We equip the fire brigades of refineries and chemical works, whose crews can't stay beside a burning tank.
We want a battery-driven, radio-controlled tracked robot that carries a water monitor into the fire.

1. Volume: 60 a year. It is a premium product; coming back from the fire matters more than price.
2. It works for 30 minutes in a fire at 1000 °C, even if its water fails, and then drives out.
3. It throws 80 L/s at 1.0 MPa. On level ground it must bear full flow with the jet level or raised. It aims 25° to each side, and from 10° below level to 65° above. Water flows within 40 s of halting.
4. It takes two hoses with size 80 couplings to GB 12514. Our monitors have DN100 PN16 flanges and must be exchangeable.
5. It drags charged hose with 4.0 kN on the flat, climbs 20° and a 150 mm step, and drives at 5 km/h.
6. A call lasts 4 h, with half an hour of hard pulling. Our chargers are for 48 V.
7. Mass is 800 kg at most. Over everything, it is no wider than 1200 mm and no longer than 2200 mm. It is no higher than 1400 mm when travelling and 1700 mm at any moment.
8. The electrical equipment is protected to IP65.
9. The operator gets visible and thermal pictures, warning of obstacles ahead, and gas readings. A stop button or a lost radio link halts driving and the jet.
10. A dead robot can be towed out, and its brakes freed without dismantling.
11. The maker builds special vehicles. It welds, machines, works sheet, paints and assembles electronics, and has suppliers of castings, forgings, mouldings, springs, rubber parts and drives.

**Design reasoning**

## What the fire and the jet demand

The jet's reaction is 80 kg/s × √(2 × 1.0 MPa / 1000 kg/m³) = 3.6 kN. With the barrel 822 mm up, it tips the robot back about its rear wheels with 3.0 kN m. That sets the wheelbase and puts the battery well forward.

The other cases are 4.0 kN of hose drag, the 20° slope, and half an hour in which all bare metal heats toward 1000 °C. As the water may fail, protection can't depend on it.

| Choice | Taken | Alternative, and why it loses |
|---|---|---|
| Heat | 60 mm microporous board and a cold store | 30 mm of board passes twice the heat, more than the store can take |
| Drive motors | Inside the insulation, with a shaft through the wall | Motors in the sprockets would stand in the fire |
| Tracks | Steel links | Rubber burns |
| Wheels | Sprung arms | Fixed axles could put 8.9 kN on two axles at a step edge, 4.5 kN each |
| Monitor cover | Hood on four links | A 680 mm hood hinged at the 1210 mm roof would stand 1890 mm high |

## A cold box inside a hot one

The welded 3 mm hull stands in the fire. Behind it lie 60 mm of board and an aluminium liner. About 3.5 m² of board at 0.04 W/m K passes 3.5 × 0.04 × 950 / 0.06 = 2.2 kW, or 4 MJ in half an hour. Shafts, pipes and windows raise my estimate to 6.3 MJ.

Six freezer packs of 2.1 kg stand in a flooded tank. Melting takes 4.2 MJ, and warming from −20 to 30 °C about 2.7 MJ with the coolant: 7 MJ together. A pump and a fan coil carry the bay's heat there, and branches cool the cameras, lamps and radar.

A separate 50 mm insulated floor closes the bay off from the turret, which is open whenever the monitor works. Mica spacers 10 mm thick keep the hot front plate off its sensors.

## Getting the monitor out from under cover

Two cranked links on each side carry the hood up and back over the roof. Its edge peaks at about 1490 mm on the way.

The hood weighs about 35 kg. From shut it rises 0.31 m per radian of the lower link, which takes about 107 N m. The actuators' lever is 52 mm there, so they share 2.1 kN; each is rated at 2 kN. Their 145 mm stroke at 12 mm/s takes 12 s. The barrel then comes down from its stowed 110° at 10°/s in 11 s, and the valve opens in 5 s.

The jet's line passes through both aiming axes, so the motors meet weight and seal friction, not the reaction:

| Axis | Drive gives | Weight asks |
|---|---|---|
| Slew | 55 N m, 25°/s | about 21 N m across a 20° slope (25 kg at 0.25 m) |
| Elevation | 120 N m, 10°/s | about 16 N m (11 kg at 0.15 m) |

Worm gears hold both axes without power.

## Pulling hose

Each side has a 3.8 kW, 48 V servo motor and a 25:1 right-angle reducer, which give 350 N m at 100 rpm. On the sprocket's pitch radius of 151 mm, both tracks pull 2 × 350 / 0.151 = 4.6 kN, and twice that at peak. With about 0.6 kN of rolling resistance, 4.0 kN is left for the hose. The hoses are strapped to the rear shackles, so that their drag bypasses the sliding inlets.

The sprocket's middle hangs 103 mm outside the outer of two 6210 bearings, which stand 60 mm apart. At peak, a 4.6 kN pull loads the outer one with 4.6 × 163 / 60 = 12.5 kN, against a cold static rating of about 23 kN. The 45 mm shaft bears 39 MPa in torsion at 700 N m, and 4.6 × 103 = 474 N m of bending adds 39 MPa at its 50 mm journal; what it bears hot has to be worked out. An insulating cap behind the sprocket shields the cartridge.

Each sprocket has two hardened rings of 17 teeth, which drive the ends of the track pins. The front idler moves on a slide, 20 mm either way, set by a jack screw.

## Springs without oil or rubber

Four arms a side carry wheels on dry bronze bushes. The three trailing wheels rise about 45 mm, the leading one about 30 mm. Two nested coils of opposite hand work in each can; their rates are 190 and 93 N/mm. At the stop they give 7.2 kN and bear about 450 MPa in plain shear, near 600 MPa with curvature counted; the wire's own limit has to be shown. Metal stops carry the robot if heat slackens the springs.

## One water main

Two inlets meet in a 140 mm header. A 114.3 × 3 mm pipe leads on to the spring-shut main valve and the monitor flange. At 1.0 MPa its wall bears 1.0 × 114.3 / 6 = 19 MPa. The inlets need more than 1.0 MPa, by a loss up to the monitor that is still to be worked out. The inlets slide in packed glands, because the hot hull grows away from the wet pipe. A 10 mm bearer takes the monitor's load to the hull's top rails.

## Supply and stopping

A 48 V, 150 Ah lithium iron phosphate battery holds 7.2 kWh. Half an hour at rated pull takes about 4.5 kWh, which leaves 0.77 kW for the other 3.5 h. Driving on the flat takes about 0.6 kN × 1.57 m/s / 0.8 = 1.2 kW, and lamps, cooling and controls take about 0.17 kW throughout, so the robot must stand for about half of that time.

The stop button and the radio's stop relay lie in series. Either one removes the drive supply, so the brakes fall in and the valve closes. If the battery is flat, a 24 V rescue socket feeds the controls from outside, and they free the brakes. A failed radio or motor driver would still keep them shut, so a covered switch beside the socket feeds both brakes directly, with at most 2 × 3 = 6 A of the socket's 25 A. It is thrown only once a tow line holds the robot, because the stop button can't set the brakes then. Shutting its cover turns it off. Cables and hoses run on the cold side and reach the turret through one packed hole, with slack for both monitor axes.

## Sixty a year: cut, fold, turn and weld

This volume doesn't pay for press tools or for our own castings.

| Family | Material | Process, and what it asks |
|---|---|---|
| Hull, body, turret, hood | Stainless 310S, mostly 2 and 3 mm | Laser and brake; flat faces, welded corners |
| Frame | 310S tube, 40 × 40 × 3 | Sawn; straight cuts, holes from jigs |
| Rails, pads | 310S plate, 12 mm | Laser, then drilled and tapped |
| Arms, idler slides | 310S | Milled from plasma-cut blanks |
| Wheels, axles, cans | 310S | Turned; round forms |
| Sprocket rings | Stainless 420 | Laser-cut, drilled, hardened |
| Springs | Stainless spring steel 301 | Coiled, ends ground |
| Bushes outside; in the turret | Bronze CuAl10; sintered bronze | Turned |
| Liner, tray | Aluminium 5052-H32 | Laser; the liner is also folded |

Tracks, motors, reducers, monitor, valves, sensors, battery and insulation are bought.

## Building and opening it

Hull and frame are welded first. Boards, liner, cold store, water main, drives, battery and controls follow, and the deck closes over them. Arms, wheels and tracks come next, then the red body, the monitor, the turret with its hood, and the hose flap. Charging, coolant ports and the stop button lie under one rear lid.

## Against the brief

| Target | Verdict |
|---|---|
| 30 min at 1000 °C | To be tested in a furnace |
| Full flow, jet level or raised | To be tested: the jet's 3.0 kN m is three quarters of an estimated 4.0, all that the controller allows, so weighing must confirm the 4.0; grip to be tested too |
| Aim | Met: ±30°, −15 to 75° |
| Water in 40 s | Not shown: 28 s if the valve opens in one go, 29 s for a jet 10° below level; that leaves 11 s more for opening by steps, whose time must be found by test |
| Hoses, monitor flange | Met at the joints: G3 stubs for the couplings, eight M16 on 180 mm; whether the buyer's other monitors fit under the hood has to be worked out |
| 4.0 kN pull | Not shown for half an hour: rated torque leaves nothing over, and rolling resistance is an estimate. If a pull test finds more, the reducer needs a higher ratio, for which 5.7 km/h leaves room; the pull needs a grip of 4.0 / 8.9 = 0.45, or 4.0 / 7.8 = 0.51 at 800 kg, to be tested |
| 20° slope | Met on torque: 3.7 of 4.6 kN; grip to be tested |
| 150 mm step | To be tested; the idler's axle is 312 mm up |
| 5 km/h | Met: 5.7 km/h |
| 4 h at 48 V | Energy not shown: it lasts only if the robot stands for about half of the other 3.5 h, with no reserve for ageing; that or more driving needs a larger, heavier battery. The buyer must say how much it drives, and whether the chargers suit lithium iron phosphate; cooling **missed by estimate**: a full call brings 13.5 MJ, and store and bay take 11. It needs three more packs, and then a test |
| 800 kg | **Missed: about 910 kg by estimate**. Does the buyer accept that? If not, 110 kg must come off sheet, wheels and arms, which leaves only about 4.0 × 800 / 910 = 3.5 kN m. The controller allows the jet three quarters of that, 2.6 kN m, and a level jet at full flow takes 3.0, so the rear wheels must then stand further back |
| Width, length | Met: 1070 mm; about 1930 mm with the hose flap open |
| Height | Met: about 1215 mm closed, 1490 mm at the peak |
| IP65 | To be tested; it covers the equipment bay, while the turret drains, so motors and actuators there are bought to IP65 themselves |
| Pictures, obstacles, gas; stopping | **Missed in part**: thermal pictures need the hood open, and the stop button lies under the rear lid. The front needs a thermal camera, whose fireproof window has to be worked out, and the tail a pull handle, shielded so that no hose can catch it, that works the button from outside; its way through the hot tail has to be worked out too |
| Towing, freeing brakes | Met: four shackles, and a covered switch at the rescue socket that feeds both brakes directly, even if the radio or a motor driver has failed |
| Price | Not costed |

The weak spots are my trade-offs:

- **Hot strength.** 310S resists scaling at 1000 °C, but keeps only a fraction of its cold strength. The stresses in arms, axles and their bronze bushes, which melt near 1040 °C, have to be worked out first. The furnace test must include driving out, on the lighter wheels and arms if weight has to come off.
- **Cooling.** A full call brings about 13.5 MJ: 6.3 from the fire, 2.5 from lamps, cooling and controls, and the fifth that the drives lose, 3.2 at rated pull and 1.5 on the flat. Store and bay take only 11 MJ up to 60 °C. Three more packs with their coolant must add about 3 × 7 / 6 = 3.5 MJ; their room has to be worked out, and their weight comes on top of the 910 kg. The rate at which packs and fan coil can take up heat has to be worked out too.
- **Renewal.** Springs, sprocket rings and outer drive bearings are replaced after a full-length fire; the rings' steel cools from it brittle.
- **Jet.** The controller cuts flow to about 90% at 15° below level, and to about three quarters with a level barrel up 20°. A level jet needs a grip of 3.6 / 8.9 = 0.40, or 3.6 / 7.8 = 0.46 at 800 kg, which smooth wet floors may not give. The valve must open by steps and shut as soon as the hull slides; a sensor for that, and pads that grip without rubber, have to be found by test.
- **Ground clearance.** The front shackles hang to about 120 mm, so a 150 mm step can catch them. They must be tied up or moved higher.
- **Idler axles.** Reversing at peak torque loads them to about three quarters of cold yield. In a fire the controller must cap reverse torque at what hot axles bear, to be worked out.

The model that follows has none of these changes yet. All of them hold up its release.

design.py (build123d, millimetres) builds the pieces and their assembly, and ends with product, the parts list, where each made piece names the folder of its shop programs. Its other words: bodies: what moves as one, the first standing still; joins: how the copies of a body hold; joints: a tree, each at 0 in the pose drawn; stops: copies that meet at the end of a range; loops: pins that close a linkage; couples: gears, screws, belts and cables; rolls: how it runs on the floor; springs: their two ends; cables: drawn only; order: each copy with the way it comes from, and how far; show: about six seconds of the product at work; along: threaded on before the wire is fixed; carries: the load of its use; yearly: how many are made in a year; spec: the ratings, loads, sizes and flows of such a product; drives: what moves each axis; tools: tool points with their payload. Part 1 of 6:

FILE: design.py
"""Tracked firefighting robot for work inside a fire: insulated hull, sprung steel tracks, and a water monitor behind a lifting hood.

x runs forward from the tail plate, y to the left, z up from the ground. "Right" is the side at -y.
Heat-resistant 310S is the true grade of all that is named stainless steel 304
"""

import math

from build123d import *


RIGHT, LEFT = -1, 1
SIDES = (RIGHT, LEFT)

# ---- Hull and frame
HULL_Y, HULL_T = 325, 3
HULL_IN = HULL_Y - HULL_T
HULL_REAR, HULL_FRONT, BELLY_Z, HULL_TOP = 8, 1420, 168, 617
HULL_LINE = [(HULL_REAR, HULL_TOP), (HULL_REAR, 193), (112, BELLY_Z), (1350, BELLY_Z), (HULL_FRONT, 238), (HULL_FRONT, HULL_TOP)]
TUBE, TUBE_WALL, TUBE_R = 40, 3, 5  # the frame
FRAME_Y = HULL_IN - TUBE / 2
RAIL_W, RAIL_T = 50, 12
SEAL_T, GASKET_T, SQUEEZED = 4, 2, 0.7  # gaskets are drawn as cut; the share of their thickness that is left when fitted
SEAL_GAP, GASKET_GAP = SQUEEZED * SEAL_T, SQUEEZED * GASKET_T
RUBBER_SQUEEZED = 0.8  # the same share for flat rubber
RUBBER_GAP = RUBBER_SQUEEZED * GASKET_T
RAIL_TOP = HULL_TOP - SEAL_GAP  # the deck stops on the hull's edge, with its gasket squeezed on the rails
RAIL_Y, RAIL_Z = HULL_IN - RAIL_W / 2, RAIL_TOP - RAIL_T
LOW_RAIL_X = (112, 1350)
UPRIGHT_X, CROSS_X, SHOCK_RAIL_Z = (330, 1130, 1320), (414, 720, 1051), 397
BRACES = ((520, 45), (920, 135))  # middle, slope
CORNER_Z, LUG_T, POST_D, WELD_GAP = 245, 8, 20, 0.1
DECK_Y, DECK_TOP = 408, HULL_TOP + HULL_T
DECK_SCREW_X, END_SCREW_Y = (70, 185, 300, 415, 560, 675, 790, 1110, 1215), (-200, 0, 200)
END_RAIL_X = (HULL_REAR + HULL_T + RAIL_W / 2, HULL_FRONT - HULL_T - RAIL_W / 2)
BOARD = 60  # insulation
LINER_T, LINER_Y, LINER_Z, LINER_TOP = 2, HULL_IN - BOARD, 231, 602
LINER_X = (HULL_REAR + HULL_T + BOARD, HULL_FRONT - HULL_T - BOARD)
FLOOR_Z = LINER_Z + LINER_T
LINER_SCREWS, RIVET_HEAD = [(x, s * 40) for x in CROSS_X for s in SIDES], 1

# ---- Running gear
TRACK_Y, TRACK_PITCH, TRACK_LINKS = 428, 55.5, 63
PIN_Z, TREAD, KNOB_D = 15, 8, 18  # pin above the ground, wheel path above the pin, boss that the sprocket drives
FIRST_PIN_X = 728
WHEEL_D, WHEEL_W, WHEEL_DISH, WHEEL_GROOVE = 164, 60, 4, 18
WHEEL_HOLES, WHEEL_HOLE_D, WHEEL_PCD, CAP_PCD = 8, 30, 114, 68
WHEEL_Z = PIN_Z + TREAD + WHEEL_D / 2
WHEEL_X = (302, 608, 912, 1190)
IDLER, ROLLER_X, ROLLER_D = (1441, 312), 850, 104
SPROCKET, TEETH, TOOTH_TIP = (205, 426), 17, 160
PITCH_R = TRACK_PITCH / 2 / math.sin(math.pi / TEETH)
RING_T, HUB_L, HUB_WAIST, HUB_PCD, COVER_PCD = 10, 130, 80, 108, 240
HUB_Y = TRACK_Y - HUB_L / 2
JOURNAL, BUSH_D, RUN = 25, 32, 0.3  # dry bushes close by their press fit, and keep 0.2 of play
PRESS = 0.0029  # the bushes' oversize, as a share of their diameter; collars and retainers keep them in when hot
POCKET_D, POCKET_PITCH = 6, 5  # the rows of holes that hold a bush's solid lubricant
BUSH_L = WHEEL_W - 2 * WHEEL_DISH + 1
BUSH_Y = TRACK_Y - BUSH_L / 2
AXLE_END = BUSH_Y + BUSH_L + 0.3
RETAINER_T, AXLE_SEAT, WHEEL_NECK, ROLLER_NECK, CAP_THREAD = 4, 22, 80, 50, 10
ARM_Y, ARM_T, ARM_REACH, ARM_DROP, ARM_HUB = 377, 18, 112, 103, 26
ARM_HUB_D, ARM_HUB_BEVEL, THRUST_T = 44, 4, 3  # the arm's welded hub, and the bush's flange on its end
PIVOT_Z = WHEEL_Z + ARM_DROP
PIVOT_END = ARM_Y + ARM_T + 0.8
# each station: the arm, +1 if it leads and -1 if it trails, its shock lug from the pivot, the shock's lean toward the front
STATIONS = (("Rear arm", -1, (-50, 25), 33), ("Middle arm", -1, (-52, -14), -3), ("Middle arm", -1, (-52, -14), -1), ("Front arm", 1, (74, 22), -32))
PIVOT_X = [x - lead * ARM_REACH for x, (_, lead, _, _) in zip(WHEEL_X, STATIONS)]
EYE_T, PIN_D, EYE_BUSH_D = 10, 12, 16  # ISO 7379 shoulder screws of 12 mm are the pins of links, rams and struts
NUT_THREAD, NUT_PITCH, NUT_T, NUT_LOCK_T, PIN_STANDS = 20, 1.5, 8, 3, 2  # GB 812 slotted round nuts hold arms and shock units on their pins
PIN_THREAD = NUT_LOCK_T + NUT_T + PIN_STANDS
SHOCK_EYE_R, SHOCK_BUSH_D, SHOCK_BUSH_L, SHOCK_JOURNAL = 21, 30, 11, 11.6
SHOCK_L, SHOCK_STROKE, SHOCK_DROOP, SHOCK_Y = 200, 19, 4, ARM_Y - SHOCK_JOURNAL / 2  # stroke and droop count from the robot at rest
CAN_D, CAN_BORE, CAN_THREAD, PLUNGER_D = 86, 76, 78, 56
EYE_L, FOOT_L, LID_T, SPRING_L, PISTON_T, GLAND_L = 24, 31, 6, 97, 6, 13
SPRING_D, SPRING_WIRE, SPRING_COILS, SPRING_FREE = 74, 12, 4, 103.5
INNER_SPRING_D, INNER_SPRING_WIRE, INNER_SPRING_COILS = 46, 8, 7  # nested in the first, and of the same length
BUMP_PIN_R = 10  # stands inside the inner spring, clear of its coils
CAN_L = SPRING_L + SHOCK_DROOP + PISTON_T + GLAND_L - 2
SLIDE_Y, SLIDE_T, SLIDE_TAIL, SLIDE_H, SLIDE_UP, TAKE_UP = HULL_Y + 12, 22, 175, 80, 38, 20  # the tensioner
SLIDE_BOLTS = [(x, SLIDE_UP + z) for x in (-140, -100) for z in (-24, 24)]  # from the idler's axle
JACK_GAP, JACK_L, JACK_NUT_T = TAKE_UP + 1, 60, 6  # the slots go TAKE_UP back to fit a track, and as far forward for its wear
PAD_X = (-SLIDE_TAIL - JACK_GAP - RAIL_T, -25)  # behind the pad, the jack screw's head and nut stand 23 off the hull

# ---- Track drive
SHAFT_D, SHAFT_JOURNAL, KEY_W, KEY_H, KEY_DEEP, KEY_L = 45, 50, 14, 9, 5.5, 80  # DIN 6885 key
KEYWAY_TOP = SHAFT_D / 2 + KEY_H - KEY_DEEP + 0.3
BEARING_D, BEARING_W = 90, 20  # 6210
REDUCER_Y, REDUCER_W, REDUCER_L, RATIO, REGISTER = 245, 130, 187, 25, 8
CARTRIDGE_D, CARTRIDGE_L, CARTRIDGE_FLANGE, CARTRIDGE_PCD, TIE_PCD = 120, 94, 170, 148, 105
DRIVE_PAD, SEAL_RING_D, SEAL_RING_BORE, SEAL_RING_L = CARTRIDGE_FLANGE + 8, 60, SHAFT_JOURNAL - 0.08, 9
DRIVE_CAP_D, DRIVE_CAP_T = 220, 29  # the insulating cap between hull and sprocket
TIE_Z = [SPROCKET[1] + k * (DRIVE_PAD + TUBE) / 2 for k in (-1, 1)]
SOCKET_D, SOCKET_L = 15, 12  # the keyed M12 sockets of bought units
BEARINGS_Y = (REDUCER_Y + 10, REDUCER_Y + 70)
SHAFT_Y, KEYS_Y = (150, 449), (196, 406)
MOTOR_FRAME, MOTOR_PILOT, MOTOR_PCD, MOTOR_L, BRAKE_L, ENCODER_L = 130, 110, 145, 215, 50, 35

# ---- Red body
PANEL_T, PANEL_R = 2, 3
FENDER_Z, FENDER_Y, SKIRT_Y, CREASE_Z, SKIRT_LOW = 700, 494, 535, 635, 595
NOSE_X, NOSE_TAPER, NOSE_SLOPE = 1366, 0.25, 0.216
SKIRT_HEM = [(NOSE_X, 318), (848, 372), (719, 469), (0, SKIRT_LOW)]
SKIRT_FRONT = [(1477, 611), (1510, 564), (1495, 448), (1396, 315)]
PROW_X = 1608
CHEEK_X, CHEEK_TOP_X, CHEEK_Y, CHEEK_Z, CHEEK_RISE = 521, 590, 468, 869, 8
CHEEK_SLOPE = 0.6
FENDER_SCREWS = [(x, s * 347) for s in SIDES for x in (38, 240, 442)]
NOSE_TAB_Y = 260
BOX_Y, BOX_TOP = 320, 780
BOX_LINE = [(0, FENDER_Z), (0, 757), (165, BOX_TOP), (349, BOX_TOP), (359, FENDER_Z + 0.3)]
HATCH_X, HATCH_Y, CATCH_X = (60, 290), 160, 30
DUCT_X, DUCT_Y = (80, 270), 140  # the way from the service panel down to board and fuses
HEAT_SLOT, HEAT_SLOTS = (24, 92), [(x, y) for x in (26, 331) for y in (-150, -50, 50, 150)]  # in the rear deck, between the hot skin and the service panel
LID_PLUG_GAP, LID_PLUG_Z = 5, 745  # the lid's insulation reaches down into the hatch, past the box's hot top
LID_Y, LID_HINGE, LID_HINGE_Y = 205, (330, 764), 130
WELL_X, WELL_Y, WELL_Z = 314, LID_Y + 3, 755  # the recess that holds the lid's hinges
LID_LINE = [(-9, 722), (-9, 774), (160, 803), (287, 815), (317, 783)]
HANDLE_D, HANDLE_Y, HANDLE_R, HANDLE_LEG, HANDLE_TILT, HANDLE_AT = 16, 110, 24, 32, 20, (-4, 755)
ANTENNA_L = {185: 60, 285: 80}  # by their x
ANTENNAS = [(x, s * 253) for x in ANTENNA_L for s in SIDES]
SERVICE_T, SEAT_T, PANEL_THREAD = 6, 6, 22
PANEL_Z = FENDER_Z + RUBBER_GAP + SERVICE_T
PANEL_SCREWS = [(x, s * 148) for x in (72, 278) for s in SIDES]
# what stands on the service panel
PANEL_PARTS = {"Stop button": (125, -95), "Power switch": (125, 0), "Charge gauge": (125, 95), "Charging socket": (225, 0), "Rescue socket": (175, 48), "Brake switch": (175, -48)}
COOLANT_PORTS = [(225, s * 95) for s in SIDES]
PANEL_HOLES = [*PANEL_PARTS.values(), *COOLANT_PORTS]

# ---- Turret and hood
TURRET_Y, ROOF_Y, TURRET_REAR, SHOULDER_Z, ROOF_Z, ROOF_FRONT, FRONT_LEAN = 410, 393, 487, 1031, 1210, 1140, 25
TURRET_LINE = [(TURRET_REAR, DECK_TOP), (TURRET_REAR, 765), (607, SHOULDER_Z), (857, ROOF_Z), (ROOF_FRONT, ROOF_Z)]
INNER_LINE = [(539, DECK_TOP), (539, 754), (649, 997), (874, 1160), (1118, 1160), (1150, 1178)]
WALL_Y, WALL_T, OPENING_Y, LINTEL, SILL_T = 349, 4, 345, 38, 8
SILL_WINDOW, SILL_WINDOWS = (124, 38), [(618 + 138 * k, 381) for k in range(5)]  # they lighten the sill under the wall's insulation
CLEAT_Y, CLEAT_Z, FOOT_X = 318, 736, UPRIGHT_X[-1]
TURRET_GAP, FOOT_HOLE, CLEAT_HOLE = 4, 16, 18  # room round the turret and its bolts for what welding leaves of both shells
FOOT_WASHER_T, CLEAT_WASHER_T = 4, 5
# the turret's insulated floor, which is the roof of the equipment bay; its edge steps in for the lower links and the foot bolts
TURRET_FLOOR = [(543, 340), (1130, 340), (1130, 314), (1288, 314), (1288, 275), (1376, 275)]
FLOOR_BOARD_T, LINING_T = 50, 1
FLOOR_TOP = DECK_TOP + FLOOR_BOARD_T
FLOOR_POSTS, FLOOR_POST_D = [(x, s * y) for x, y in ((580, 250), (790, 250), (1120, 250), (1345, 230)) for s in SIDES], 12
SHIELD_T, SEAL_W, SILL_SEAL_X, SILL_SEAL_T = 1.5, 15, 1445, 8
HOOD_LINE = [(0, 0), (22, 46), (210, 58), (640, 58), (680, 46), (645, 0)]  # along the lining from the upper end, and out from it
HOOD_KINK = HOOD_LINE[2][0]
HOOD_DRAWN = ((963, 1459), -41.7)  # the upper end and the slope: half open
HOOD_SHUT, HOOD_RAISED = ((1141, 1214.5), FRONT_LEAN - 90), ((564, 1200), 8.5)
UPPER_PIN, LOWER_PIN = (250, -25), (559, -25)
UPPER_Y, LOWER_Y = 292, 320
NECK_R, NECK_SLOT, KNEE, PIN_PLAY = 210, (278, 545), (1346, 970), 1.1  # the lower links' knees lie 15 low, to pass the roof's edge
CRANK_R, RAM_BASE, RAM_EYE, RAM_FORK, RAM_PIN_L = 90, (612, 828), 15, 50, 16
RAM_Y, FORK_GAP = LOWER_Y + EYE_T / 2, EYE_T + 1
RAM_BOSS = WALL_Y - RAM_Y - RAM_PIN_L / 2

# ---- Water
PORT_Y, PIPE_Z, HEADER_X, HEADER_D, HEADER_WALL, HEADER_L = 100, 330, 90, 140, 5, 300
PIPE_D, PIPE_WALL, ELBOW_R, INLET_D = 114.3, 3, 152.4, 88
G3, G3_PITCH = 87.884, 2.309  # ISO 228 pipe thread of the GB 12514 couplings
INLET_X, INLET_THREAD, INLET_BORE, INLET_WASHER_T = (-36, 45), 20, 76, 3
LAND_D, LAND_X, INLET_SLEEVE_L, PACKING_L = 92, (-12, 17), 12, 6  # the inlets slide in glands, since a hot hull grows 5 more than the wet main
COUPLING_X, PORT_RING_D = -17, 136
VALVE_Z, VALVE_FOOT, VALVE_BORE, STEM_D, ACTUATOR_X = 566, 526, 100, 16, (-205, -95)  # the main valve
SLEW_X, BEARER_L, BEARER_Y, BEARER_T, BEARER_GAP = 950, 260, 310, 10, 6
BEARER_TOP = RAIL_TOP + BEARER_T
FLANGE_D, FLANGE_T, FLANGE_PCD = 220, 24, 180  # DN100 PN16
FLANGE_TOP = BEARER_TOP + FLANGE_T
BEARER_BOLTS = [(SLEW_X + dx, s * RAIL_Y) for s in SIDES for dx in (-100, 0, 100)]
TRUNK_WAYS = {"monitor": (0, -15, 8), "right ram": (-14, -8, 6), "left ram": (-12, 10, 6), "video": (0, 0, 6), "cold": (12, 8, 6), "warm": (13, -7, 6)}  # x, y, diameter
TRUNK_HOLE, TRUNK_PACKING_D = (865, 200), 72
SPRAY_AT, SPRAY_Z, SPRAY_LEVEL, SPRAY_HEAD_X, STAY_X = (SLEW_X + 60, -215), 503, 653, 1350, 1290
SPRAY_KNEE = (SPRAY_AT[0] - SPRAY_AT[1], 0)
MONITOR_Z = FLANGE_TOP + 2
TRUNNION_X, TRUNNION_Z, WAY_D, WAY_BORE, WAY_R = 250, 822, 96, 84, 56
GEAR_Z, GEAR_Y, WORM_AT, WORM_RATIO, BARREL_L = 82, 100, 82, 60, 305
SLEW, ELEVATION, STOW, SLEEVE_TRAVEL = 30, (-15, 75), 110, 25  # the barrel folds past its working range so that the hood can shut
HOUSING_X, HOUSING_Y, HOUSING_Z, HOUSING_FLANGE = -58, 240, (212, 468), 14
FLAP_HINGE, FLAP_Y, FLAP_LUG_Y = (-45, 488), 215, 170
FLAP_LINE = [(-71, 502), (-84, 568), (-288, 568), (-304, 502)]
STRUT_ANCHOR, STRUT_PIN, STRUT_BOSS_D, STRUT_BOSS_L, FORK_T = (-22, 533), (-218, 531), 28, 26, 4
STRUT_Y = FLAP_Y + HULL_T + STRUT_BOSS_L + FORK_T
STRUT_SCREWS, CATCH_SCREWS, FLAP_LINING_Z = [(x, z) for x in (-22, 22) for z in (-11, 11)], [(7, z) for z in (-21, 21)], 514
TOW_AT, FRONT_TOW_FOOT, TOW_Y, CATCH_D = (-15, 217), (1383, 201), 295, 8

# ---- Sensor face and equipment
FACE_Y, FACE_Z, FACE_RIM = 280, (290, 560), 35
WINDOWS, WINDOW_PCD, RADAR_Z = [(0, 372), (-170, 400), (170, 400)], 68, 473
FACE_SCREWS = [(y, z) for y in (-262, -88, 88, 262) for z in (307, 543)] + [(s * 262, 425) for s in SIDES]
RADAR_SCREWS = [(y, RADAR_Z + z) for y in (-55, 55) for z in (-35, 35)]
FACE_X, FACE_T, PANE_T, SPACER_T = HULL_FRONT + RAIL_T + GASKET_GAP, 5, 6, 10
FACE_PAD, FACE_PAD_RIM = 14, FACE_RIM + 5  # the front insulation fills the frame behind the sensor plate
SENSOR_BACK = FACE_T + GASKET_GAP + SPACER_T  # from the plate's outer face to the flanges of camera, lamps and radar
GAS_PORTS, GAS_BARB = [(s * 215, 495) for s in SIDES], 16  # outlet and inlet
BATTERY_AT, TANK_AT, TANK = (1210, 0), (892, 154), (352, 160, 290)
TANK_RIM, RIM_T, TANK_LID_T, PACKS, PACK_GAP = 14, 6, 3, 6, 3
TANK_TUBE_D, TANK_TUBE_WALL, TANK_TUBE_R, TANK_TUBE_X, TANK_TUBE_Z, TANK_TUBE_OUT = 12, 1, 24, 166, 560, 54
TRAY_X, TRAY_Y, TRAY_Z, TRAY_T = (92, 700), 240, 505, 6
TRAY_TOP = TRAY_Z + TRAY_T
POSTS = [(x, s * 86) for x in (320, 660) for s in SIDES]
BOARD_AT, BOARD_SIZE, BOARD_HOLES, BOARD_LIFT = (200, 0), (210, 130), [(x, s * y) for x, y in ((-100, 60), (0, 22), (100, 60)) for s in SIDES], 10
BOARD_T, PLUG_Y = 2, 54
POWER_PLUGS = {"supply": (78, -PLUG_Y)} | {name: (15 * k - 85, -PLUG_Y) for k, name in enumerate(("stop", "radio stop", "contactor", "pump", "fan", "valve", "right lamp", "left lamp"))}
BUS_PLUGS = {name: (18 * k - 86, PLUG_Y) for k, name in enumerate(("radio", "gas", "radar", "tilt", "right driver", "left driver", "main valve", "right ram", "left ram"))} | {"monitor": (80, PLUG_Y)}
# centre, size of the case, and the holes of its feet
TRAY_UNITS = {
    "Servo driver": ([(475, s * 170) for s in SIDES], (170, 110, 62), [(x, y) for x in (-94, 94) for y in (-40, 40)]),
    "Converter": ([(262, -170)], (130, 100, 50), [(x, 0) for x in (-74, 74)]),
    "Radio unit": ([(262, 170)], (130, 100, 40), [(x, 0) for x in (-74, 74)]),
    "Gas detector": ([(645, 175)], (70, 80, 55), [(0, y) for y in (-49, 49)]),
    "Contactor": ([(410, 0)], (54, 54, 58), [(0, y) for y in (-36, 36)]),
    "Fuse holder": ([(165, -89)], (80, 40, 36), [(x, 0) for x in (-49, 49)]),
    "Tilt sensor": ([(345, 0)], (40, 40, 24), [(0, y) for y in (-29, 29)]),
}
FLOOR_UNITS = {
    "Battery": ([BATTERY_AT], (250, 430, 350), [(x, s * 237) for x in (-95, 0, 95) for s in SIDES]),
    "Fan coil": ([(800, -160)], (170, 90, 190), [(x, s * 62) for x in (-60, 60) for s in SIDES]),
    "Coolant pump": ([(985, -160)], (80, 80, 170), [(0, s * 57) for s in SIDES]),
}
TANK_FEET = [(x, s * (TANK[1] / 2 + 16)) for x in (-100, 100) for s in SIDES]
TANK_STUDS = [(TANK_AT[0] + x, TANK_AT[1] + y) for x, y in TANK_FEET]
FLOOR_STUDS = [(cx + x, cy + y) for places, _, feet in FLOOR_UNITS.values() for cx, cy in places for x, y in feet]
TRAY_SCREWS = [(cx + x, cy + y) for places, _, feet in TRAY_UNITS.values() for cx, cy in places for x, y in feet]
FOOT_T, TERMINAL_PITCH, POLE_X, POLE_Y, POLE_TOP = 3, 22, -95, 110, 306
RADIO_SOCKETS = [(16 * k - 52, -38) for k in range(len(ANTENNAS))]  # under the service panel
COOLANT_Z, NIPPLE_L, FAN_OUTLET_X = 35, 14, -74


# ---- Plane geometry, in (x, z)
def polar(centre, r, angle):
    return centre[0] + r * math.cos(math.radians(angle)), centre[1] + r * math.sin(math.radians(angle))


def heading(a, b):
    return math.degrees(math.atan2(b[1] - a[1], b[0] - a[0]))


def swung(point, centre, angle):
    return polar(centre, math.dist(centre, point), heading(centre, point) + angle)


def circle_of(count, pcd, start=0):
    return [polar((0, 0), pcd / 2, start + 360 * k / count) for k in range(count)]


def corner(a, ra, b, rb, hand):
    """The point at ra from a and rb from b, to the left (hand 1) or right (-1) of the way from a to b."""
    d = math.dist(a, b)
    return polar(a, ra, heading(a, b) + hand * math.degrees(math.acos((ra**2 + d**2 - rb**2) / (2 * ra * d))))


def solved(miss, low, high):
    """Where miss() changes its sign."""
    for _ in range(40):
        middle = (low + high) / 2
        low, high = (middle, high) if (miss(middle) > 0) == (miss(low) > 0) else (low, middle)
    return low


def wrap(pin, wheel, hand, onward):
    """Track pins from pin until the track has left the wheel (centre, reach) for the next one; hand 1 is anticlockwise."""
    pins = [pin]
    touch = lambda w: heading(pins[-1], w[0]) - hand * math.degrees(math.asin(min(1, w[1] / math.dist(pins[-1], w[0]))))
    while True:
        way, seated = touch(wheel), wheel[0] == SPROCKET and math.dist(pins[-1], SPROCKET) <= math.hypot(PITCH_R, TRACK_PITCH)
        if seated:
            way = heading(pins[-1], corner(pins[-1], TRACK_PITCH, SPROCKET, PITCH_R, -hand))
        if math.dist(pins[-1], wheel[0]) < wheel[1] + TRACK_PITCH and -60 < hand * ((touch(onward) - way + 180) % 360 - 180) < 0:
            return pins[1:]
        pins.append(polar(pins[-1], TRACK_PITCH, way))


def track_pins(roller_z):
    """The pins of one track, anticlockwise, and the gap that the straight between idler and roller has too much."""
    reach = WHEEL_D / 2 + TREAD
    first, last, idler = ((WHEEL_X[0], WHEEL_Z), reach), ((WHEEL_X[-1], WHEEL_Z), reach), (IDLER, reach)
    sprocket, roller = (SPROCKET, PITCH_R), ((ROLLER_X, roller_z), ROLLER_D / 2 + TREAD)
    ahead, behind = [(FIRST_PIN_X, PIN_Z)], [(FIRST_PIN_X, PIN_Z)]
    for wheel, onward in ((last, idler), (idler, roller)):
        ahead += wrap(ahead[-1], wheel, 1, onward)
    for wheel, onward in ((first, sprocket), (sprocket, roller), (roller, (ahead[-1], 0))):
        behind += wrap(behind[-1], wheel, -1, onward)
    count = TRACK_LINKS + 2 - len(ahead) - len(behind)
    straight = [polar(ahead[-1], k * TRACK_PITCH, heading(ahead[-1], behind[-1])) for k in range(1, count)]
    return ahead + straight + behind[:0:-1], math.dist(ahead[-1], behind[-1]) - count * TRACK_PITCH


ROLLER = (ROLLER_X, round(solved(lambda z: track_pins(z)[1], 440, 480), 1))  # the return roller takes up the loop
TRACK_PINS = track_pins(ROLLER[1])[0]
TOOTH_PHASE = heading(SPROCKET, min(TRACK_PINS)) + 180 / TEETH
LUGS = [(x + lug[0], PIVOT_Z + lug[1]) for x, (_, _, lug, _) in zip(PIVOT_X, STATIONS)]
SHOCK_TOPS = [polar(lug, SHOCK_L, 90 - station[3]) for lug, station in zip(LUGS, STATIONS)]


def arm_angle(k, stroke):
    """How far arm k has swung up when its shock unit has closed by that stroke."""
    return solved(lambda a: math.dist(SHOCK_TOPS[k], swung(LUGS[k], (PIVOT_X[k], PIVOT_Z), STATIONS[k][1] * a)) - SHOCK_L + stroke, -20, 40)


TOWS = ((TOW_AT, 0), (polar(FRONT_TOW_FOOT, HULL_REAR - TOW_AT[0], -45), 135))  # the shackle's pin, and the way from it to the hull


def on_hood(point, pose=HOOD_DRAWN):
    (x, z), slope = pose
    return swung((x + point[0], z + point[1]), (x, z), slope)


def pivot_for(pin):
    """The pivot from which one link reaches that pin of the hood, shut, half open and raised"""
    return tuple(Edge.make_three_point_arc(*(on_hood(pin, pose) for pose in (HOOD_SHUT, HOOD_DRAWN, HOOD_RAISED))).arc_center)[:2]


UPPER_PIVOT, LOWER_PIVOT = pivot_for(UPPER_PIN), pivot_for(LOWER_PIN)
UPPER_AT, LOWER_AT = on_hood(UPPER_PIN), on_hood(LOWER_PIN)
HOOD_CLOSE, HOOD_OPEN = (heading(LOWER_PIVOT, on_hood(LOWER_PIN, pose)) - heading(LOWER_PIVOT, LOWER_AT) for pose in (HOOD_SHUT, HOOD_RAISED))
CRANK_ANGLE = -90 - (HOOD_OPEN + HOOD_CLOSE) / 2
CRANK_AT = polar(LOWER_PIVOT, CRANK_R, CRANK_ANGLE)
RAM_L = math.dist(RAM_BASE, CRANK_AT)
RAM_RANGE = [math.dist(RAM_BASE, swung(CRANK_AT, LOWER_PIVOT, a)) - RAM_L for a in (HOOD_CLOSE, HOOD_OPEN)]
STRUT_L = math.dist(STRUT_ANCHOR, STRUT_PIN)
GRIP_AT = polar(HANDLE_AT, HANDLE_LEG + HANDLE_R, 180 - HANDLE_TILT)


def off_turret(point):
    """How far a point lies behind the turret's back."""
    return math.dist(TURRET_LINE[1], point) * math.sin(math.radians(heading(TURRET_LINE[1], point) - heading(*TURRET_LINE[1:3])))


LID_OPEN = solved(lambda a: off_turret(swung(GRIP_AT, LID_HINGE, -a)) - HANDLE_D / 2, 100, 150)  # the open lid leans on the turret by its handle


def front_x(z):
    return ROOF_FRONT + (ROOF_Z - z) * math.tan(math.radians(FRONT_LEAN))


def turret_y(z):
    return TURRET_Y - (TURRET_Y - ROOF_Y) * max(0, z - SHOULDER_Z) / (ROOF_Z - SHOULDER_Z)


def hood_y(s):
    return TURRET_Y - (TURRET_Y - ROOF_Y) * max(0, HOOD_KINK - s) / HOOD_KINK


def nose_y(x):
    return SKIRT_Y - (x - NOSE_X) * NOSE_TAPER


def nose_z(x):
    return CREASE_Z - (x - NOSE_X) * NOSE_SLOPE


def cheek_x(z):
    return NOSE_X - (z - CREASE_Z) * CHEEK_SLOPE


# ---- Sketches and features that many pieces share
def outline(points, plane=Plane.XY):
    return plane * Face(Wire.make_polygon([(*p, 0) for p in points]))


def side_view(points, y):
    """A sketch in (x, z) at y."""
    return Face(Wire.make_polygon([(x, y, z) for x, z in points]))


def half_section(points):
    """A sketch in (radius, z), to be revolved."""
    return side_view(points, 0)


def belt_line(circles):
    """The outline of a string drawn round circles (centre, radius), which are given anticlockwise."""
    pairs = list(zip(circles, circles[1:] + circles[:1]))
    ways = [heading(a, b) - math.degrees(math.acos((ra - rb) / math.dist(a, b))) for (a, ra), (b, rb) in pairs]
    edges = []
    for ((a, ra), (b, rb)), way, after in zip(pairs, ways, ways[1:] + ways[:1]):
        edges.append(Edge.make_line(polar(a, ra, way), polar(b, rb, way)))
        if rb:
            edges.append(Edge.make_three_point_arc(*(polar(b, rb, way + (after - way) % 360 * k / 2) for k in range(3))))
    return Face(Wire(edges))


def block(x, y, z, mode=Mode.ADD):
    add(Solid.make_box(*(abs(b - a) for a, b in (x, y, z)), Plane((min(x), min(y), min(z)))), mode=mode)


def rod(d, start, end, mode=Mode.ADD):
    way = Vector(end) - Vector(start)
    add(Solid.make_cylinder(d / 2, way.length, Plane(start, z_dir=way)), mode=mode)


def holes(d, points, span, axis="z"):
    """Holes along an axis, from span[0] to span[1]; points give the two other coordinates."""
    spot = {"x": lambda p, w: (w, *p), "y": lambda p, w: (p[0], w, p[1]), "z": lambda p, w: (*p, w)}[axis]
    way = Vector(spot((0, 0), span[1] - span[0]))
    add([Solid.make_cylinder(d / 2, way.length, Plane(spot(p, span[0]), z_dir=way)) for p in points], mode=Mode.SUBTRACT)


def window(u, v, radius, span, plane=Plane.XY):
    """A rectangular cut-out with round corners."""
    with BuildSketch() as cut:
        with Locations(((u[0] + u[1]) / 2, (v[0] + v[1]) / 2)):
            RectangleRounded(u[1] - u[0], v[1] - v[0], radius)
    add(Solid.extrude(plane.offset(span[0]) * cut.face(), plane.z_dir * (span[1] - span[0])), mode=Mode.SUBTRACT)


def rounded_plate(length, width, radius, centre=(0, 0)):
    with BuildSketch() as plate:
        with Locations(centre):
            RectangleRounded(length, width, radius)
    return plate.face()


def pipe_section(d, bore, plane):
    return Face(Wire.make_circle(d / 2, plane), [Wire.make_circle(bore / 2, plane)] if bore else [])


def sleeve(d, bore, length, lead=0.5):
    """The section of a plain sleeve with its edges broken."""
    r, b = d / 2, bore / 2
    return half_section([(b + lead, 0), (r - lead, 0), (r, lead), (r, length - lead), (r - lead, length), (b + lead, length), (b, length - lead), (b, lead)])


def folded(facets, toward, t=PANEL_T, r=PANEL_R, relief=0):
    """Sheet folded to facets (corners of its one face; the metal lies to the side toward of the first facet).
    A facet hangs by a bend on the first earlier facet with which it shares an edge; a second shared edge is an open corner, to be welded."""
    rings = [[Vector(p) for p in f] for f in facets]
    normal = lambda ring: sum((a.cross(b) for a, b in zip(ring, ring[1:] + ring[:1])), Vector()).normalized()
    ends = lambda ring, k: (ring[k], ring[(k + 1) % len(ring)])
    same = lambda e, f: (e[0] - f[0]).length + (e[1] - f[1]).length < 1e-4
    if normal(rings[0]).dot(Vector(toward)) < 0:
        rings[0].reverse()
    backs, bends = [[0] * len(ring) for ring in rings], []
    for i, ring in enumerate(rings):
        if any(same(ends(ring, k), ends(other, m)) for other in rings[:i] for k in range(len(ring)) for m in range(len(other))):
            ring.reverse()
        shared = [(j, m, k) for j in range(i) for m in range(len(rings[j])) for k in range(len(ring)) if same(ends(ring, k)[::-1], ends(rings[j], m))]
        for count, (j, m, k) in enumerate(shared):
            a, b = ends(rings[j], m)
            angle = normal(rings[j]).get_angle(normal(ring))
            inward = normal(rings[j]).cross(normal(ring)).dot(b - a) < 0
            radius = r + t * inward
            backs[j][m] = backs[i][k] = (t * inward + 0.15 if count else radius) * math.tan(math.radians(angle / 2))
            if not count:
                bends.append((j, m, i, k, angle, radius if inward else -radius))
    flats = []
    for ring, back in zip(rings, backs):
        n, ways = normal(ring), [(b - a).normalized() for a, b in zip(ring, ring[1:] + ring[:1])]
        flats.append([p + (ways[k] * back[k - 1] - ways[k - 1] * back[k]) / ways[k - 1].cross(ways[k]).dot(n) for k, p in enumerate(ring)])
    solids = [Solid.extrude(Face(Wire.make_polygon(flat)), normal(ring) * t) for flat, ring in zip(flats, rings)]
    for j, m, i, k, angle, radius in bends:
        (a, b), (d, c), n = ends(flats[j], m), ends(flats[i], k), normal(rings[j])
        way = (b - a).normalized()
        a, b = a + way * (max(0, (c - a).dot(way)) + relief), b + way * (min(0, (d - b).dot(way)) - relief)
        solids.append(Solid.revolve(Face(Wire.make_polygon([a, b, b + n * t, a + n * t])), angle, Axis(a + n * radius, way * -math.copysign(1, radius))))
    return solids[0].fuse(*solids[1:]).clean()


def strip(line, half):
    """The facets of a strip that follows a line in (x, z); half is its half width, or a function of the point that gives it."""
    wide = half if callable(half) else lambda p: half
    return [[(a[0], -wide(a), a[1]), (b[0], -wide(b), b[1]), (b[0], wide(b), b[1]), (a[0], wide(a), a[1])] for a, b in zip(line, line[1:])]


def flat(points, t):
    """Extrudes a flat piece from its outline."""
    extrude(points if isinstance(points, Face) else outline(points), t, dir=(0, 0, 1))


def ear(hole, radius, foot, t, d):
    """Extrudes a lug: a round end about the hole, and a straight foot (left end, right end, seen with the hole above it)."""
    flat(belt_line([(foot[0], 0), (foot[1], 0), (hole, radius)]), t)
    holes(d, [hole], (0, t))


# ---- Hull: a welded tub on a tube frame
def make_hull_side():
    with BuildPart() as p:
        flat(HULL_LINE, HULL_T)
        holes(CARTRIDGE_D + 1, [SPROCKET], (0, HULL_T))
        holes(11, [(SPROCKET[0] + x, SPROCKET[1] + z) for x, z in circle_of(6, CARTRIDGE_PCD)], (0, HULL_T))
        holes(20.5, [(x, PIVOT_Z) for x in PIVOT_X] + SHOCK_TOPS + [ROLLER], (0, HULL_T))
    return p.part


def make_belly():
    with BuildPart() as p:
        add(folded(strip(HULL_LINE, HULL_IN), (1, 0, 0), HULL_T, 4))
        holes(LAND_D + 1, [(s * PORT_Y, PIPE_Z) for s in SIDES], (0, 20), "x")
        window((FACE_RIM - FACE_Y, FACE_Y - FACE_RIM), (FACE_Z[0] + FACE_RIM, FACE_Z[1] - FACE_RIM), 10, (HULL_FRONT - 5, HULL_FRONT), Plane.YZ)
    return p.part


def frame_tube(length):
    with BuildSketch() as section:
        RectangleRounded(TUBE, TUBE, TUBE_R)
        RectangleRounded(TUBE - 2 * TUBE_WALL, TUBE - 2 * TUBE_WALL, TUBE_R - TUBE_WALL, mode=Mode.SUBTRACT)
    extrude(Plane.YZ * section.face(), length, dir=(1, 0, 0))


LOW_RAIL_TOP, SHOCK_RAIL_X = PIVOT_Z + TUBE / 2, (UPRIGHT_X[0] + TUBE / 2, UPRIGHT_X[1] - TUBE / 2)
STRUT_FOOT, BRACE_RISE = SHOCK_RAIL_Z + TUBE / 2, SHOCK_RAIL_Z - PIVOT_Z - TUBE
TIE_X = (HULL_REAR + HULL_T + TUBE, UPRIGHT_X[0] - TUBE / 2)
CROSS_Y, FLOOR_BOARD_Y, CROSS_ROOM = HULL_IN - TUBE, HULL_IN - RAIL_W - 2, TUBE / 2 + 2


def make_low_rail():
    with BuildPart() as p:
        frame_tube(LOW_RAIL_X[1] - LOW_RAIL_X[0])
        holes(20.25, [(x - LOW_RAIL_X[0], 0) for x in PIVOT_X], (-TUBE, TUBE), "y")
    return p.part


def make_shock_rail():
    with BuildPart() as p:
        frame_tube(SHOCK_RAIL_X[1] - SHOCK_RAIL_X[0])
        holes(20.25, [(x - SHOCK_RAIL_X[0], z - SHOCK_RAIL_Z) for x, z in SHOCK_TOPS], (-TUBE, TUBE), "y")
    return p.part


def make_upright():
    with BuildPart() as p:
        frame_tube(RAIL_Z - LOW_RAIL_TOP)
    return p.part


def make_corner_post():
    with BuildPart() as p:
        frame_tube(RAIL_Z - CORNER_Z)
    return p.part


def make_roller_strut():
    with BuildPart() as p:
        frame_tube(RAIL_Z - STRUT_FOOT)
        holes(20.25, [(ROLLER[1] - STRUT_FOOT, 0)], (-TUBE, TUBE), "y")
    return p.part


def make_brace():
    length = BRACE_RISE * math.sqrt(2)
    with BuildPart() as p:
        frame_tube(length + TUBE)
        extrude(side_view([(-TUBE / 2, -TUBE), (length - TUBE / 2, -TUBE), (length + 1.5 * TUBE, TUBE), (1.5 * TUBE, TUBE)], 0), TUBE, both=True, mode=Mode.INTERSECT)
    return p.part


def make_cross_tube():
    with BuildPart() as p:
        frame_tube(2 * CROSS_Y)
        holes(9, [(CROSS_Y + y, 0) for x, y in LINER_SCREWS if x == CROSS_X[0]], (0, TUBE))
    return p.part


def make_top_rail():
    with BuildPart() as p:
        block((HULL_REAR + HULL_T, HULL_FRONT - HULL_T), (-RAIL_W / 2, RAIL_W / 2), (0, RAIL_T))
        holes(8, [(x, 0) for x in DECK_SCREW_X], (0, RAIL_T))
        holes(10, [(FOOT_X, 0)] + [(x, 0) for x, y in BEARER_BOLTS if y > 0], (0, RAIL_T))
    return p.part


def make_end_rail():
    with BuildPart() as p:
        block((-RAIL_W / 2, RAIL_W / 2), (RAIL_W - HULL_IN, HULL_IN - RAIL_W), (0, RAIL_T))
        holes(8, [(0, y) for y in END_SCREW_Y], (0, RAIL_T))
    return p.part


def make_drive_tie():
    """Above and below each drive pad, it takes the track's pull and the gear motor's weight to corner post and upright"""
    with BuildPart() as p:
        frame_tube(TIE_X[1] - TIE_X[0])
    return p.part


def make_drive_pad():
    with BuildPart() as p:
        flat(rounded_plate(DRIVE_PAD, DRIVE_PAD, 40), RAIL_T)
        holes(CARTRIDGE_D + 1, [(0, 0)], (0, RAIL_T))
        holes(10, circle_of(6, CARTRIDGE_PCD), (0, RAIL_T))
    return p.part


def stub(spigot, collar, journal, tip=None):
    """Revolves a stub axle from three (diameter, length); the collar starts at z = 0. The end is tapped M10, or tip gives its corners."""
    (rs, ls), (rc, lc), (rj, lj) = [(d / 2, length) for d, length in (spigot, collar, journal)]
    end = lc + lj
    tip = [(r, end + z) for r, z in tip or TAPPED_END]
    revolve(half_section([(0, -ls), (rs - 1, -ls), (rs, 1 - ls), (rs, 0), (rc, 0), (rc, lc - 0.5), (rc - 0.5, lc), (rj, lc), (rj, end - 1), (rj - 1, end), *tip]), Axis.Z)


TAPPED_END, NUT_END_L = [(5, 0), (5, -20), (4.25, -20), (4.25, -25), (0, -25)], RETAINER_T + PIN_THREAD
NUT_END = [(NUT_THREAD / 2, 0), (NUT_THREAD / 2, NUT_END_L - 1), (NUT_THREAD / 2 - 1, NUT_END_L), (0, NUT_END_L)]


def make_pivot_stub():
    with BuildPart() as p:
        stub((20, HULL_T + TUBE), (46, ARM_Y - ARM_HUB - HULL_Y - 0.2), (JOURNAL - RUN, PIVOT_END - ARM_Y + ARM_HUB + 0.2), NUT_END)
    return p.part


def make_shock_post():
    with BuildPart() as p:
        stub((20, HULL_T + TUBE), (36, ARM_Y - SHOCK_JOURNAL - HULL_Y), (JOURNAL - RUN, SHOCK_JOURNAL), NUT_END)
        rod(TUBE + 4, (0, 0, 0), (0, 0, 6))  # a foot that spans the frame tube
    return p.part


def make_roller_stub():
    with BuildPart() as p:
        stub((20, HULL_T + TUBE), (TUBE, BUSH_Y - HULL_Y - 0.3), (JOURNAL - RUN, BUSH_L + 0.6))
    return p.part


def make_slide_pad():
    with BuildPart() as p:
        flat(rounded_plate(PAD_X[1] - PAD_X[0], SLIDE_H, 5, (sum(PAD_X) / 2, SLIDE_UP)), SLIDE_Y - HULL_Y)
        holes(10, SLIDE_BOLTS, (0, SLIDE_Y - HULL_Y))
    return p.part


def make_jack_lug():
    with BuildPart() as p:
        block((0, RAIL_T), (-25, 25), (0, SLIDE_T + 2))
        holes(12, [(0, SLIDE_T / 2)], (0, RAIL_T), "x")
    return p.part


def face_rim(t, hole):
    flat(rounded_plate(2 * FACE_Y, FACE_Z[1] - FACE_Z[0], 12, (0, sum(FACE_Z) / 2)), t)
    window((FACE_RIM - FACE_Y, FACE_Y - FACE_RIM), (FACE_Z[0] + FACE_RIM, FACE_Z[1] - FACE_RIM), 10, (0, t))
    holes(hole, FACE_SCREWS, (0, t))


def make_face_frame():
    with BuildPart() as p:
        face_rim(RAIL_T, 6)
    return p.part


def make_face_gasket():
    with BuildPart() as p:
        face_rim(GASKET_T, 6.6)
    return p.part


def make_tow_lug():
    with BuildPart() as p:
        ear((0, 0), 16, [(HULL_REAR - TOW_AT[0], -18), (HULL_REAR - TOW_AT[0], 18)], EYE_T, 13)
    return p.part


def make_tow_gusset():
    """Behind each tow lug, it takes the pull from the rear wall to the low rail"""
    with BuildPart() as p:
        flat([(HULL_REAR + HULL_T, TOW_AT[1] - 17), (LOW_RAIL_X[0], PIVOT_Z - TUBE / 2), (LOW_RAIL_X[0], LOW_RAIL_TOP), (HULL_REAR + HULL_T, LINER_Z)], EYE_T)
    return p.part

def make_front_gusset():
    """The same behind each front tow lug"""
    slope = lambda z: (LOW_RAIL_X[1] + z - BELLY_Z - HULL_T * math.sqrt(2), z)
    with BuildPart() as p:
        flat([(LOW_RAIL_X[1], PIVOT_Z - TUBE / 2), slope(PIVOT_Z - TUBE / 2), slope(LOW_RAIL_TOP), (LOW_RAIL_X[1], LOW_RAIL_TOP)], EYE_T)
    return p.part


def round_bearer(gap):
    return rounded_plate(BEARER_L + 2 * gap, 2 * (BEARER_Y + gap), 5 + gap, (SLEW_X, 0))


def deck_holes(t):
    holes(9, [(x, s * RAIL_Y) for s in SIDES for x in DECK_SCREW_X] + [(x, y) for x in END_RAIL_X for y in END_SCREW_Y], (0, t))
    holes(11, [(FOOT_X, s * RAIL_Y) for s in SIDES], (0, t))


def make_deck():
    with BuildPart() as p:
        flat([(HULL_REAR, -DECK_Y), (HULL_FRONT, -DECK_Y), (HULL_FRONT, DECK_Y), (HULL_REAR, DECK_Y)], HULL_T)
        extrude(round_bearer(BEARER_GAP), HULL_T, mode=Mode.SUBTRACT)
        window(DUCT_X, (-DUCT_Y, DUCT_Y), 15, (0, HULL_T))
        deck_holes(HULL_T)
        holes(16, ANTENNAS, (0, HULL_T))
    return p.part


def make_deck_gasket():
    with BuildPart() as p:
        block((HULL_REAR + HULL_T, HULL_FRONT - HULL_T), (-HULL_IN, HULL_IN), (0, SEAL_T))
        window((END_RAIL_X[0] + 15, END_RAIL_X[1] - 15), (15 - RAIL_Y, RAIL_Y - 15), 10, (0, SEAL_T))
        extrude(round_bearer(1), SEAL_T, mode=Mode.SUBTRACT)
        deck_holes(SEAL_T)
    return p.part


def make_bearer_seal():
    """7.5 wide in the gap of 6 between deck and bearer; its lip lies on the deck."""
    with BuildPart() as p:
        flat(round_bearer(BEARER_GAP + 0.75), HULL_T)
        extrude(Pos(0, 0, HULL_T) * round_bearer(BEARER_GAP + 4), 2)
        extrude(round_bearer(-0.75), HULL_T + 2, mode=Mode.SUBTRACT)
    return p.part


def make_coaming():
    """One half of the duct's wall, about the duct's middle."""
    x, y, h = (DUCT_X[1] - DUCT_X[0]) / 2 + 4, DUCT_Y + 4, FENDER_Z - PANEL_T - SEAL_GAP - DECK_TOP
    plan = [(-x, 0), (-x, y), (x, y), (x, 0)]
    with BuildPart() as p:
        add(folded([[(*a, 0), (*b, 0), (*b, h), (*a, h)] for a, b in zip(plan, plan[1:])], (1, 0, 0)))
    return p.part


def make_coaming_gasket():
    with BuildPart() as p:
        flat(rounded_plate(DUCT_X[1] - DUCT_X[0] + 14, 2 * DUCT_Y + 14, 8, (sum(DUCT_X) / 2, 0)), SEAL_T)
        window(DUCT_X, (-DUCT_Y, DUCT_Y), 3, (0, SEAL_T))
    return p.part


def tapped_post(d, length, thread_d, core, deep):
    r, b = d / 2, thread_d / 2
    revolve(half_section([(0, 0), (r, 0), (r, length - 0.5), (r - 0.5, length), (b, length), (b, length - deep), (core / 2, length - deep), (core / 2, length - deep - 4), (0, length - deep - 4)]), Axis.Z)


def make_fender_post():
    with BuildPart() as p:
        tapped_post(POST_D, FENDER_Z - PANEL_T - DECK_TOP, 8, 6.8, 18)
    return p.part


def make_floor_post():
    with BuildPart() as p:
        tapped_post(FLOOR_POST_D, FLOOR_BOARD_T, 6, 5, 14)
        rod(POST_D, (0, 0, 0), (0, 0, 3))  # a foot for the weld; the thin stem passes little heat
    return p.part


def make_turret_cleat():
    with BuildPart() as p:
        ear((0, CLEAT_Z - DECK_TOP), 17, [(-22, 0), (22, 0)], RAIL_T, 12)
    return p.part


# ---- Insulation and liner
def make_side_board():
    """Grooved for the frame; the same grooves show on both faces of the hull, so the right one is its mirror image."""
    y, groove = (LINER_Y, HULL_IN), (HULL_IN - TUBE - 1, HULL_IN)
    with BuildPart() as p:
        block((LINER_X[0] - 9, LINER_X[1] + 9), y, (LINER_Z, LINER_TOP))
        for x, foot in [(x, LINER_Z) for x in UPRIGHT_X] + [(ROLLER_X, SHOCK_RAIL_Z)]:
            block((x - 26, x + 26), groove, (foot, RAIL_Z), Mode.SUBTRACT)
        block(SHOCK_RAIL_X, groove, (SHOCK_RAIL_Z - 26, SHOCK_RAIL_Z + 26), Mode.SUBTRACT)
        for x, slope in BRACES:
            low, high = [x + k * math.copysign(BRACE_RISE / 2 + 5, 90 - slope) for k in (-1, 1)]
            extrude(side_view([(low - 36, LOW_RAIL_TOP - 5), (low + 36, LOW_RAIL_TOP - 5), (high + 36, SHOCK_RAIL_Z - 15), (high - 36, SHOCK_RAIL_Z - 15)], groove[0]), TUBE + 1, dir=(0, 1, 0), mode=Mode.SUBTRACT)
        holes(CARTRIDGE_D + 2, [SPROCKET], y, "y")
        block((SPROCKET[0] - DRIVE_PAD / 2 - 5, SPROCKET[0] + DRIVE_PAD / 2 + 5), (HULL_IN - 18, HULL_IN), TIE_Z, Mode.SUBTRACT)
        for z in TIE_Z:
            block(TIE_X, groove, (z - 26, z + 26), Mode.SUBTRACT)
    return p.part


def make_right_board():
    return mirror(make_side_board(), Plane.XZ)


def make_rear_floor_board():
    with BuildPart() as p:
        extrude(side_view([(LINER_X[0] - 9, LINER_Z), (LINER_X[0] - 9, 185), (114, BELLY_Z + HULL_T), (CROSS_X[0] - 21, BELLY_Z + HULL_T), (CROSS_X[0] - 21, LINER_Z)], 0), FLOOR_BOARD_Y, both=True)
    return p.part


def floor_board(x, top=LINER_Z):
    with BuildPart() as p:
        block(x, (-FLOOR_BOARD_Y, FLOOR_BOARD_Y), (BELLY_Z + HULL_T, top))
    return p.part


def make_floor_board():
    return floor_board((CROSS_X[0] + CROSS_ROOM, CROSS_X[1] - CROSS_ROOM))


def make_middle_floor_board():
    return floor_board((CROSS_X[1] + CROSS_ROOM, CROSS_X[2] - CROSS_ROOM))


def make_front_floor_board():
    """Follows the belly's slope to beyond the liner's end."""
    start, knee, end, foot = CROSS_X[2] + CROSS_ROOM, LOW_RAIL_X[1] - 4, LINER_X[1] + 19, BELLY_Z + HULL_T
    with BuildPart() as p:
        extrude(side_view([(start, LINER_Z), (start, foot), (knee, foot), (end, foot + end - knee), (end, LINER_Z)], 0), FLOOR_BOARD_Y, both=True)
    return p.part


def make_tube_board():
    """Slid in between the belly and a cross tube, which carries the liner."""
    return floor_board((1 - CROSS_ROOM, CROSS_ROOM - 1), PIVOT_Z - TUBE / 2 - 1)


def make_cartridge_cap():
    """Keeps the fire off the cartridge's flange and the gland cover; z = 0 is the hull's side."""
    flange = REDUCER_Y + CARTRIDGE_L - HULL_Y + 0.5
    r, (b, middle, wide), cover = DRIVE_CAP_D / 2, (d / 2 + 2 for d in (SHAFT_JOURNAL, CARTRIDGE_D, CARTRIDGE_FLANGE)), flange + 6
    with BuildPart() as p:
        revolve(half_section([(wide, 0), (r, 0), (r, DRIVE_CAP_T - 8), (r - 8, DRIVE_CAP_T), (b, DRIVE_CAP_T), (b, cover), (middle, cover), (middle, flange), (wide, flange)]), Axis.Z)
        holes(22, circle_of(6, CARTRIDGE_PCD), (0, flange + 6.5))
        holes(18, circle_of(6, TIE_PCD, 30), (0, cover + 5.5))
    return p.part


def header_window(span):
    window((-HEADER_L / 2 - 14, HEADER_L / 2 + 14), (PIPE_Z - 76, PIPE_Z + 76), 10, span, Plane.YZ)


def sensor_holes(span):
    holes(88, WINDOWS, span, "x")
    holes(20, GAS_PORTS, span, "x")
    window((-68, 68), (RADAR_Z - 48, RADAR_Z + 48), 5, span, Plane.YZ)


def make_rear_board():
    with BuildPart() as p:
        block((0, BOARD), (-LINER_Y, LINER_Y), (LINER_Z, LINER_TOP))
        header_window((0, BOARD))
    return p.part


def make_front_board():
    with BuildPart() as p:
        extrude(side_view([(0, LINER_Z), (BOARD - 10, LINER_Z), (BOARD, LINER_Z + 10), (BOARD, LINER_TOP), (0, LINER_TOP)], 0), LINER_Y, both=True)
        block((BOARD, BOARD + FACE_PAD), (FACE_PAD_RIM - FACE_Y, FACE_Y - FACE_PAD_RIM), (FACE_Z[0] + FACE_PAD_RIM, FACE_Z[1] - FACE_PAD_RIM))
        sensor_holes((0, BOARD + FACE_PAD))
    return p.part


def make_deck_board():
    with BuildPart() as p:
        block((HULL_REAR, TURRET_REAR - TURRET_GAP), (-286, 286), (DECK_TOP, FENDER_Z - PANEL_T))
        holes(24, [(END_RAIL_X[0], y) for y in END_SCREW_Y], (DECK_TOP, FENDER_Z))  # room for a socket on the deck screws
        window((64, 286), (-156, 156), 5, (DECK_TOP, FENDER_Z))
        holes(20, ANTENNAS, (DECK_TOP, FENDER_Z))
    return p.part


def turret_floor(t):
    flat(TURRET_FLOOR + [(x, -y) for x, y in TURRET_FLOOR[::-1]], t)
    holes(FLANGE_D + 4, [(SLEW_X, 0)], (0, t))


def make_turret_floor_board():
    """Hollowed underneath for the bearer and the screws' heads, and grooved on top for the spray pipe."""
    t, spray_way = FLOOR_BOARD_T, [SPRAY_AT, SPRAY_KNEE, (SPRAY_HEAD_X, 0)]
    with BuildPart() as p:
        turret_floor(t)
        extrude(round_bearer(BEARER_GAP + 6), BEARER_TOP - DECK_TOP + 1, mode=Mode.SUBTRACT)
        holes(24, BEARER_BOLTS + FLOOR_POSTS + [(x, s * RAIL_Y) for x in DECK_SCREW_X for s in SIDES if x > TURRET_FLOOR[0][0]], (0, 12))
        holes(FLOOR_POST_D + 6, FLOOR_POSTS, (0, t))
        holes(TRUNK_PACKING_D, [TRUNK_HOLE], (0, t))
        holes(50, [SPRAY_AT], (0, t))
        block((STAY_X - 3, STAY_X + LUG_T + 3), (-23, 23), (0, t), Mode.SUBTRACT)
        for a, b in zip(spray_way, spray_way[1:]):
            extrude(Pos(0, 0, t) * belt_line([(a, 9), (b, 9)]), FLOOR_TOP - SPRAY_LEVEL + 8, dir=(0, 0, -1), mode=Mode.SUBTRACT)
    return p.part


def make_turret_floor():
    with BuildPart() as p:
        turret_floor(LINING_T)
        holes(7, FLOOR_POSTS, (0, LINING_T))
        holes(TRUNK_PACKING_D - 16, [TRUNK_HOLE], (0, LINING_T))
        holes(24, [(SPRAY_HEAD_X, 0)], (0, LINING_T))
    return p.part


def make_trunk_packing():
    """Wound round the cables and stuffed into their hole in the floor, it keeps the heat off the grommet. Drawn as it lies, squeezed by a third"""
    length = FLOOR_TOP - BEARER_TOP - 3
    with BuildPart() as p:
        flat(pipe_section(TRUNK_PACKING_D + 2, 0, Plane.XY), length)
        for x, y, d in TRUNK_WAYS.values():
            holes(d, [(x, y)], (0, length))
    return p.part


def make_liner():
    section = [(-LINER_Y, LINER_TOP), (-LINER_Y, LINER_Z), (LINER_Y, LINER_Z), (LINER_Y, LINER_TOP)]
    with BuildPart() as p:
        add(folded([[(LINER_X[0], *a), (LINER_X[1], *a), (LINER_X[1], *b), (LINER_X[0], *b)] for a, b in zip(section, section[1:])], (0, 1, 0), LINER_T))
        holes(CARTRIDGE_D + 4, [SPROCKET], (-HULL_Y, HULL_Y), "y")
        holes(6.6, LINER_SCREWS, (LINER_Z, FLOOR_Z))
        holes(6, FLOOR_STUDS + TANK_STUDS + POSTS, (LINER_Z, FLOOR_Z))
    return p.part


def bulkhead():
    y = LINER_Y - LINER_T
    extrude(outline([(3 - y, FLOOR_Z), (y - 3, FLOOR_Z), (y, FLOOR_Z + 3), (y, LINER_TOP), (-y, LINER_TOP), (-y, FLOOR_Z + 3)], Plane.YZ), LINER_T, dir=(1, 0, 0))


def make_rear_bulkhead():
    with BuildPart() as p:
        bulkhead()
        header_window((0, LINER_T))
    return p.part


def make_front_bulkhead():
    with BuildPart() as p:
        bulkhead()
        sensor_holes((0, LINER_T))
    return p.part


def make_heat_washer():
    with BuildPart() as p:
        flat(pipe_section(20, 6.6, Plane.XY), LINER_Z - LOW_RAIL_TOP - RIVET_HEAD)
    return p.part


# ---- Red body: skirts, cheeks, nose and service box, welded into one shell
def make_left_skirt():
    rear, front = TURRET_REAR - TURRET_GAP, cheek_x(FENDER_Z)
    top = [(x, y, FENDER_Z) for x, y in ((0, HULL_IN), (rear, HULL_IN), (rear, TURRET_Y + TURRET_GAP), (front, TURRET_Y + TURRET_GAP), (front, FENDER_Y), (0, FENDER_Y))]
    crease = [(0, SKIRT_Y, CREASE_Z), (NOSE_X, SKIRT_Y, CREASE_Z)]
    hem = [(x, SKIRT_Y, z) for x, z in SKIRT_HEM]
    with BuildPart() as p:
        add(folded([top, [top[5], top[4], crease[1], crease[0]], crease + hem, [hem[0], crease[1]] + [(x, nose_y(x), z) for x, z in SKIRT_FRONT]], (0, 0, -1)))
        holes(9, FENDER_SCREWS[3:], (FENDER_Z - PANEL_T, FENDER_Z))
    return p.part


def make_right_skirt():
    return mirror(make_left_skirt(), Plane.XZ)
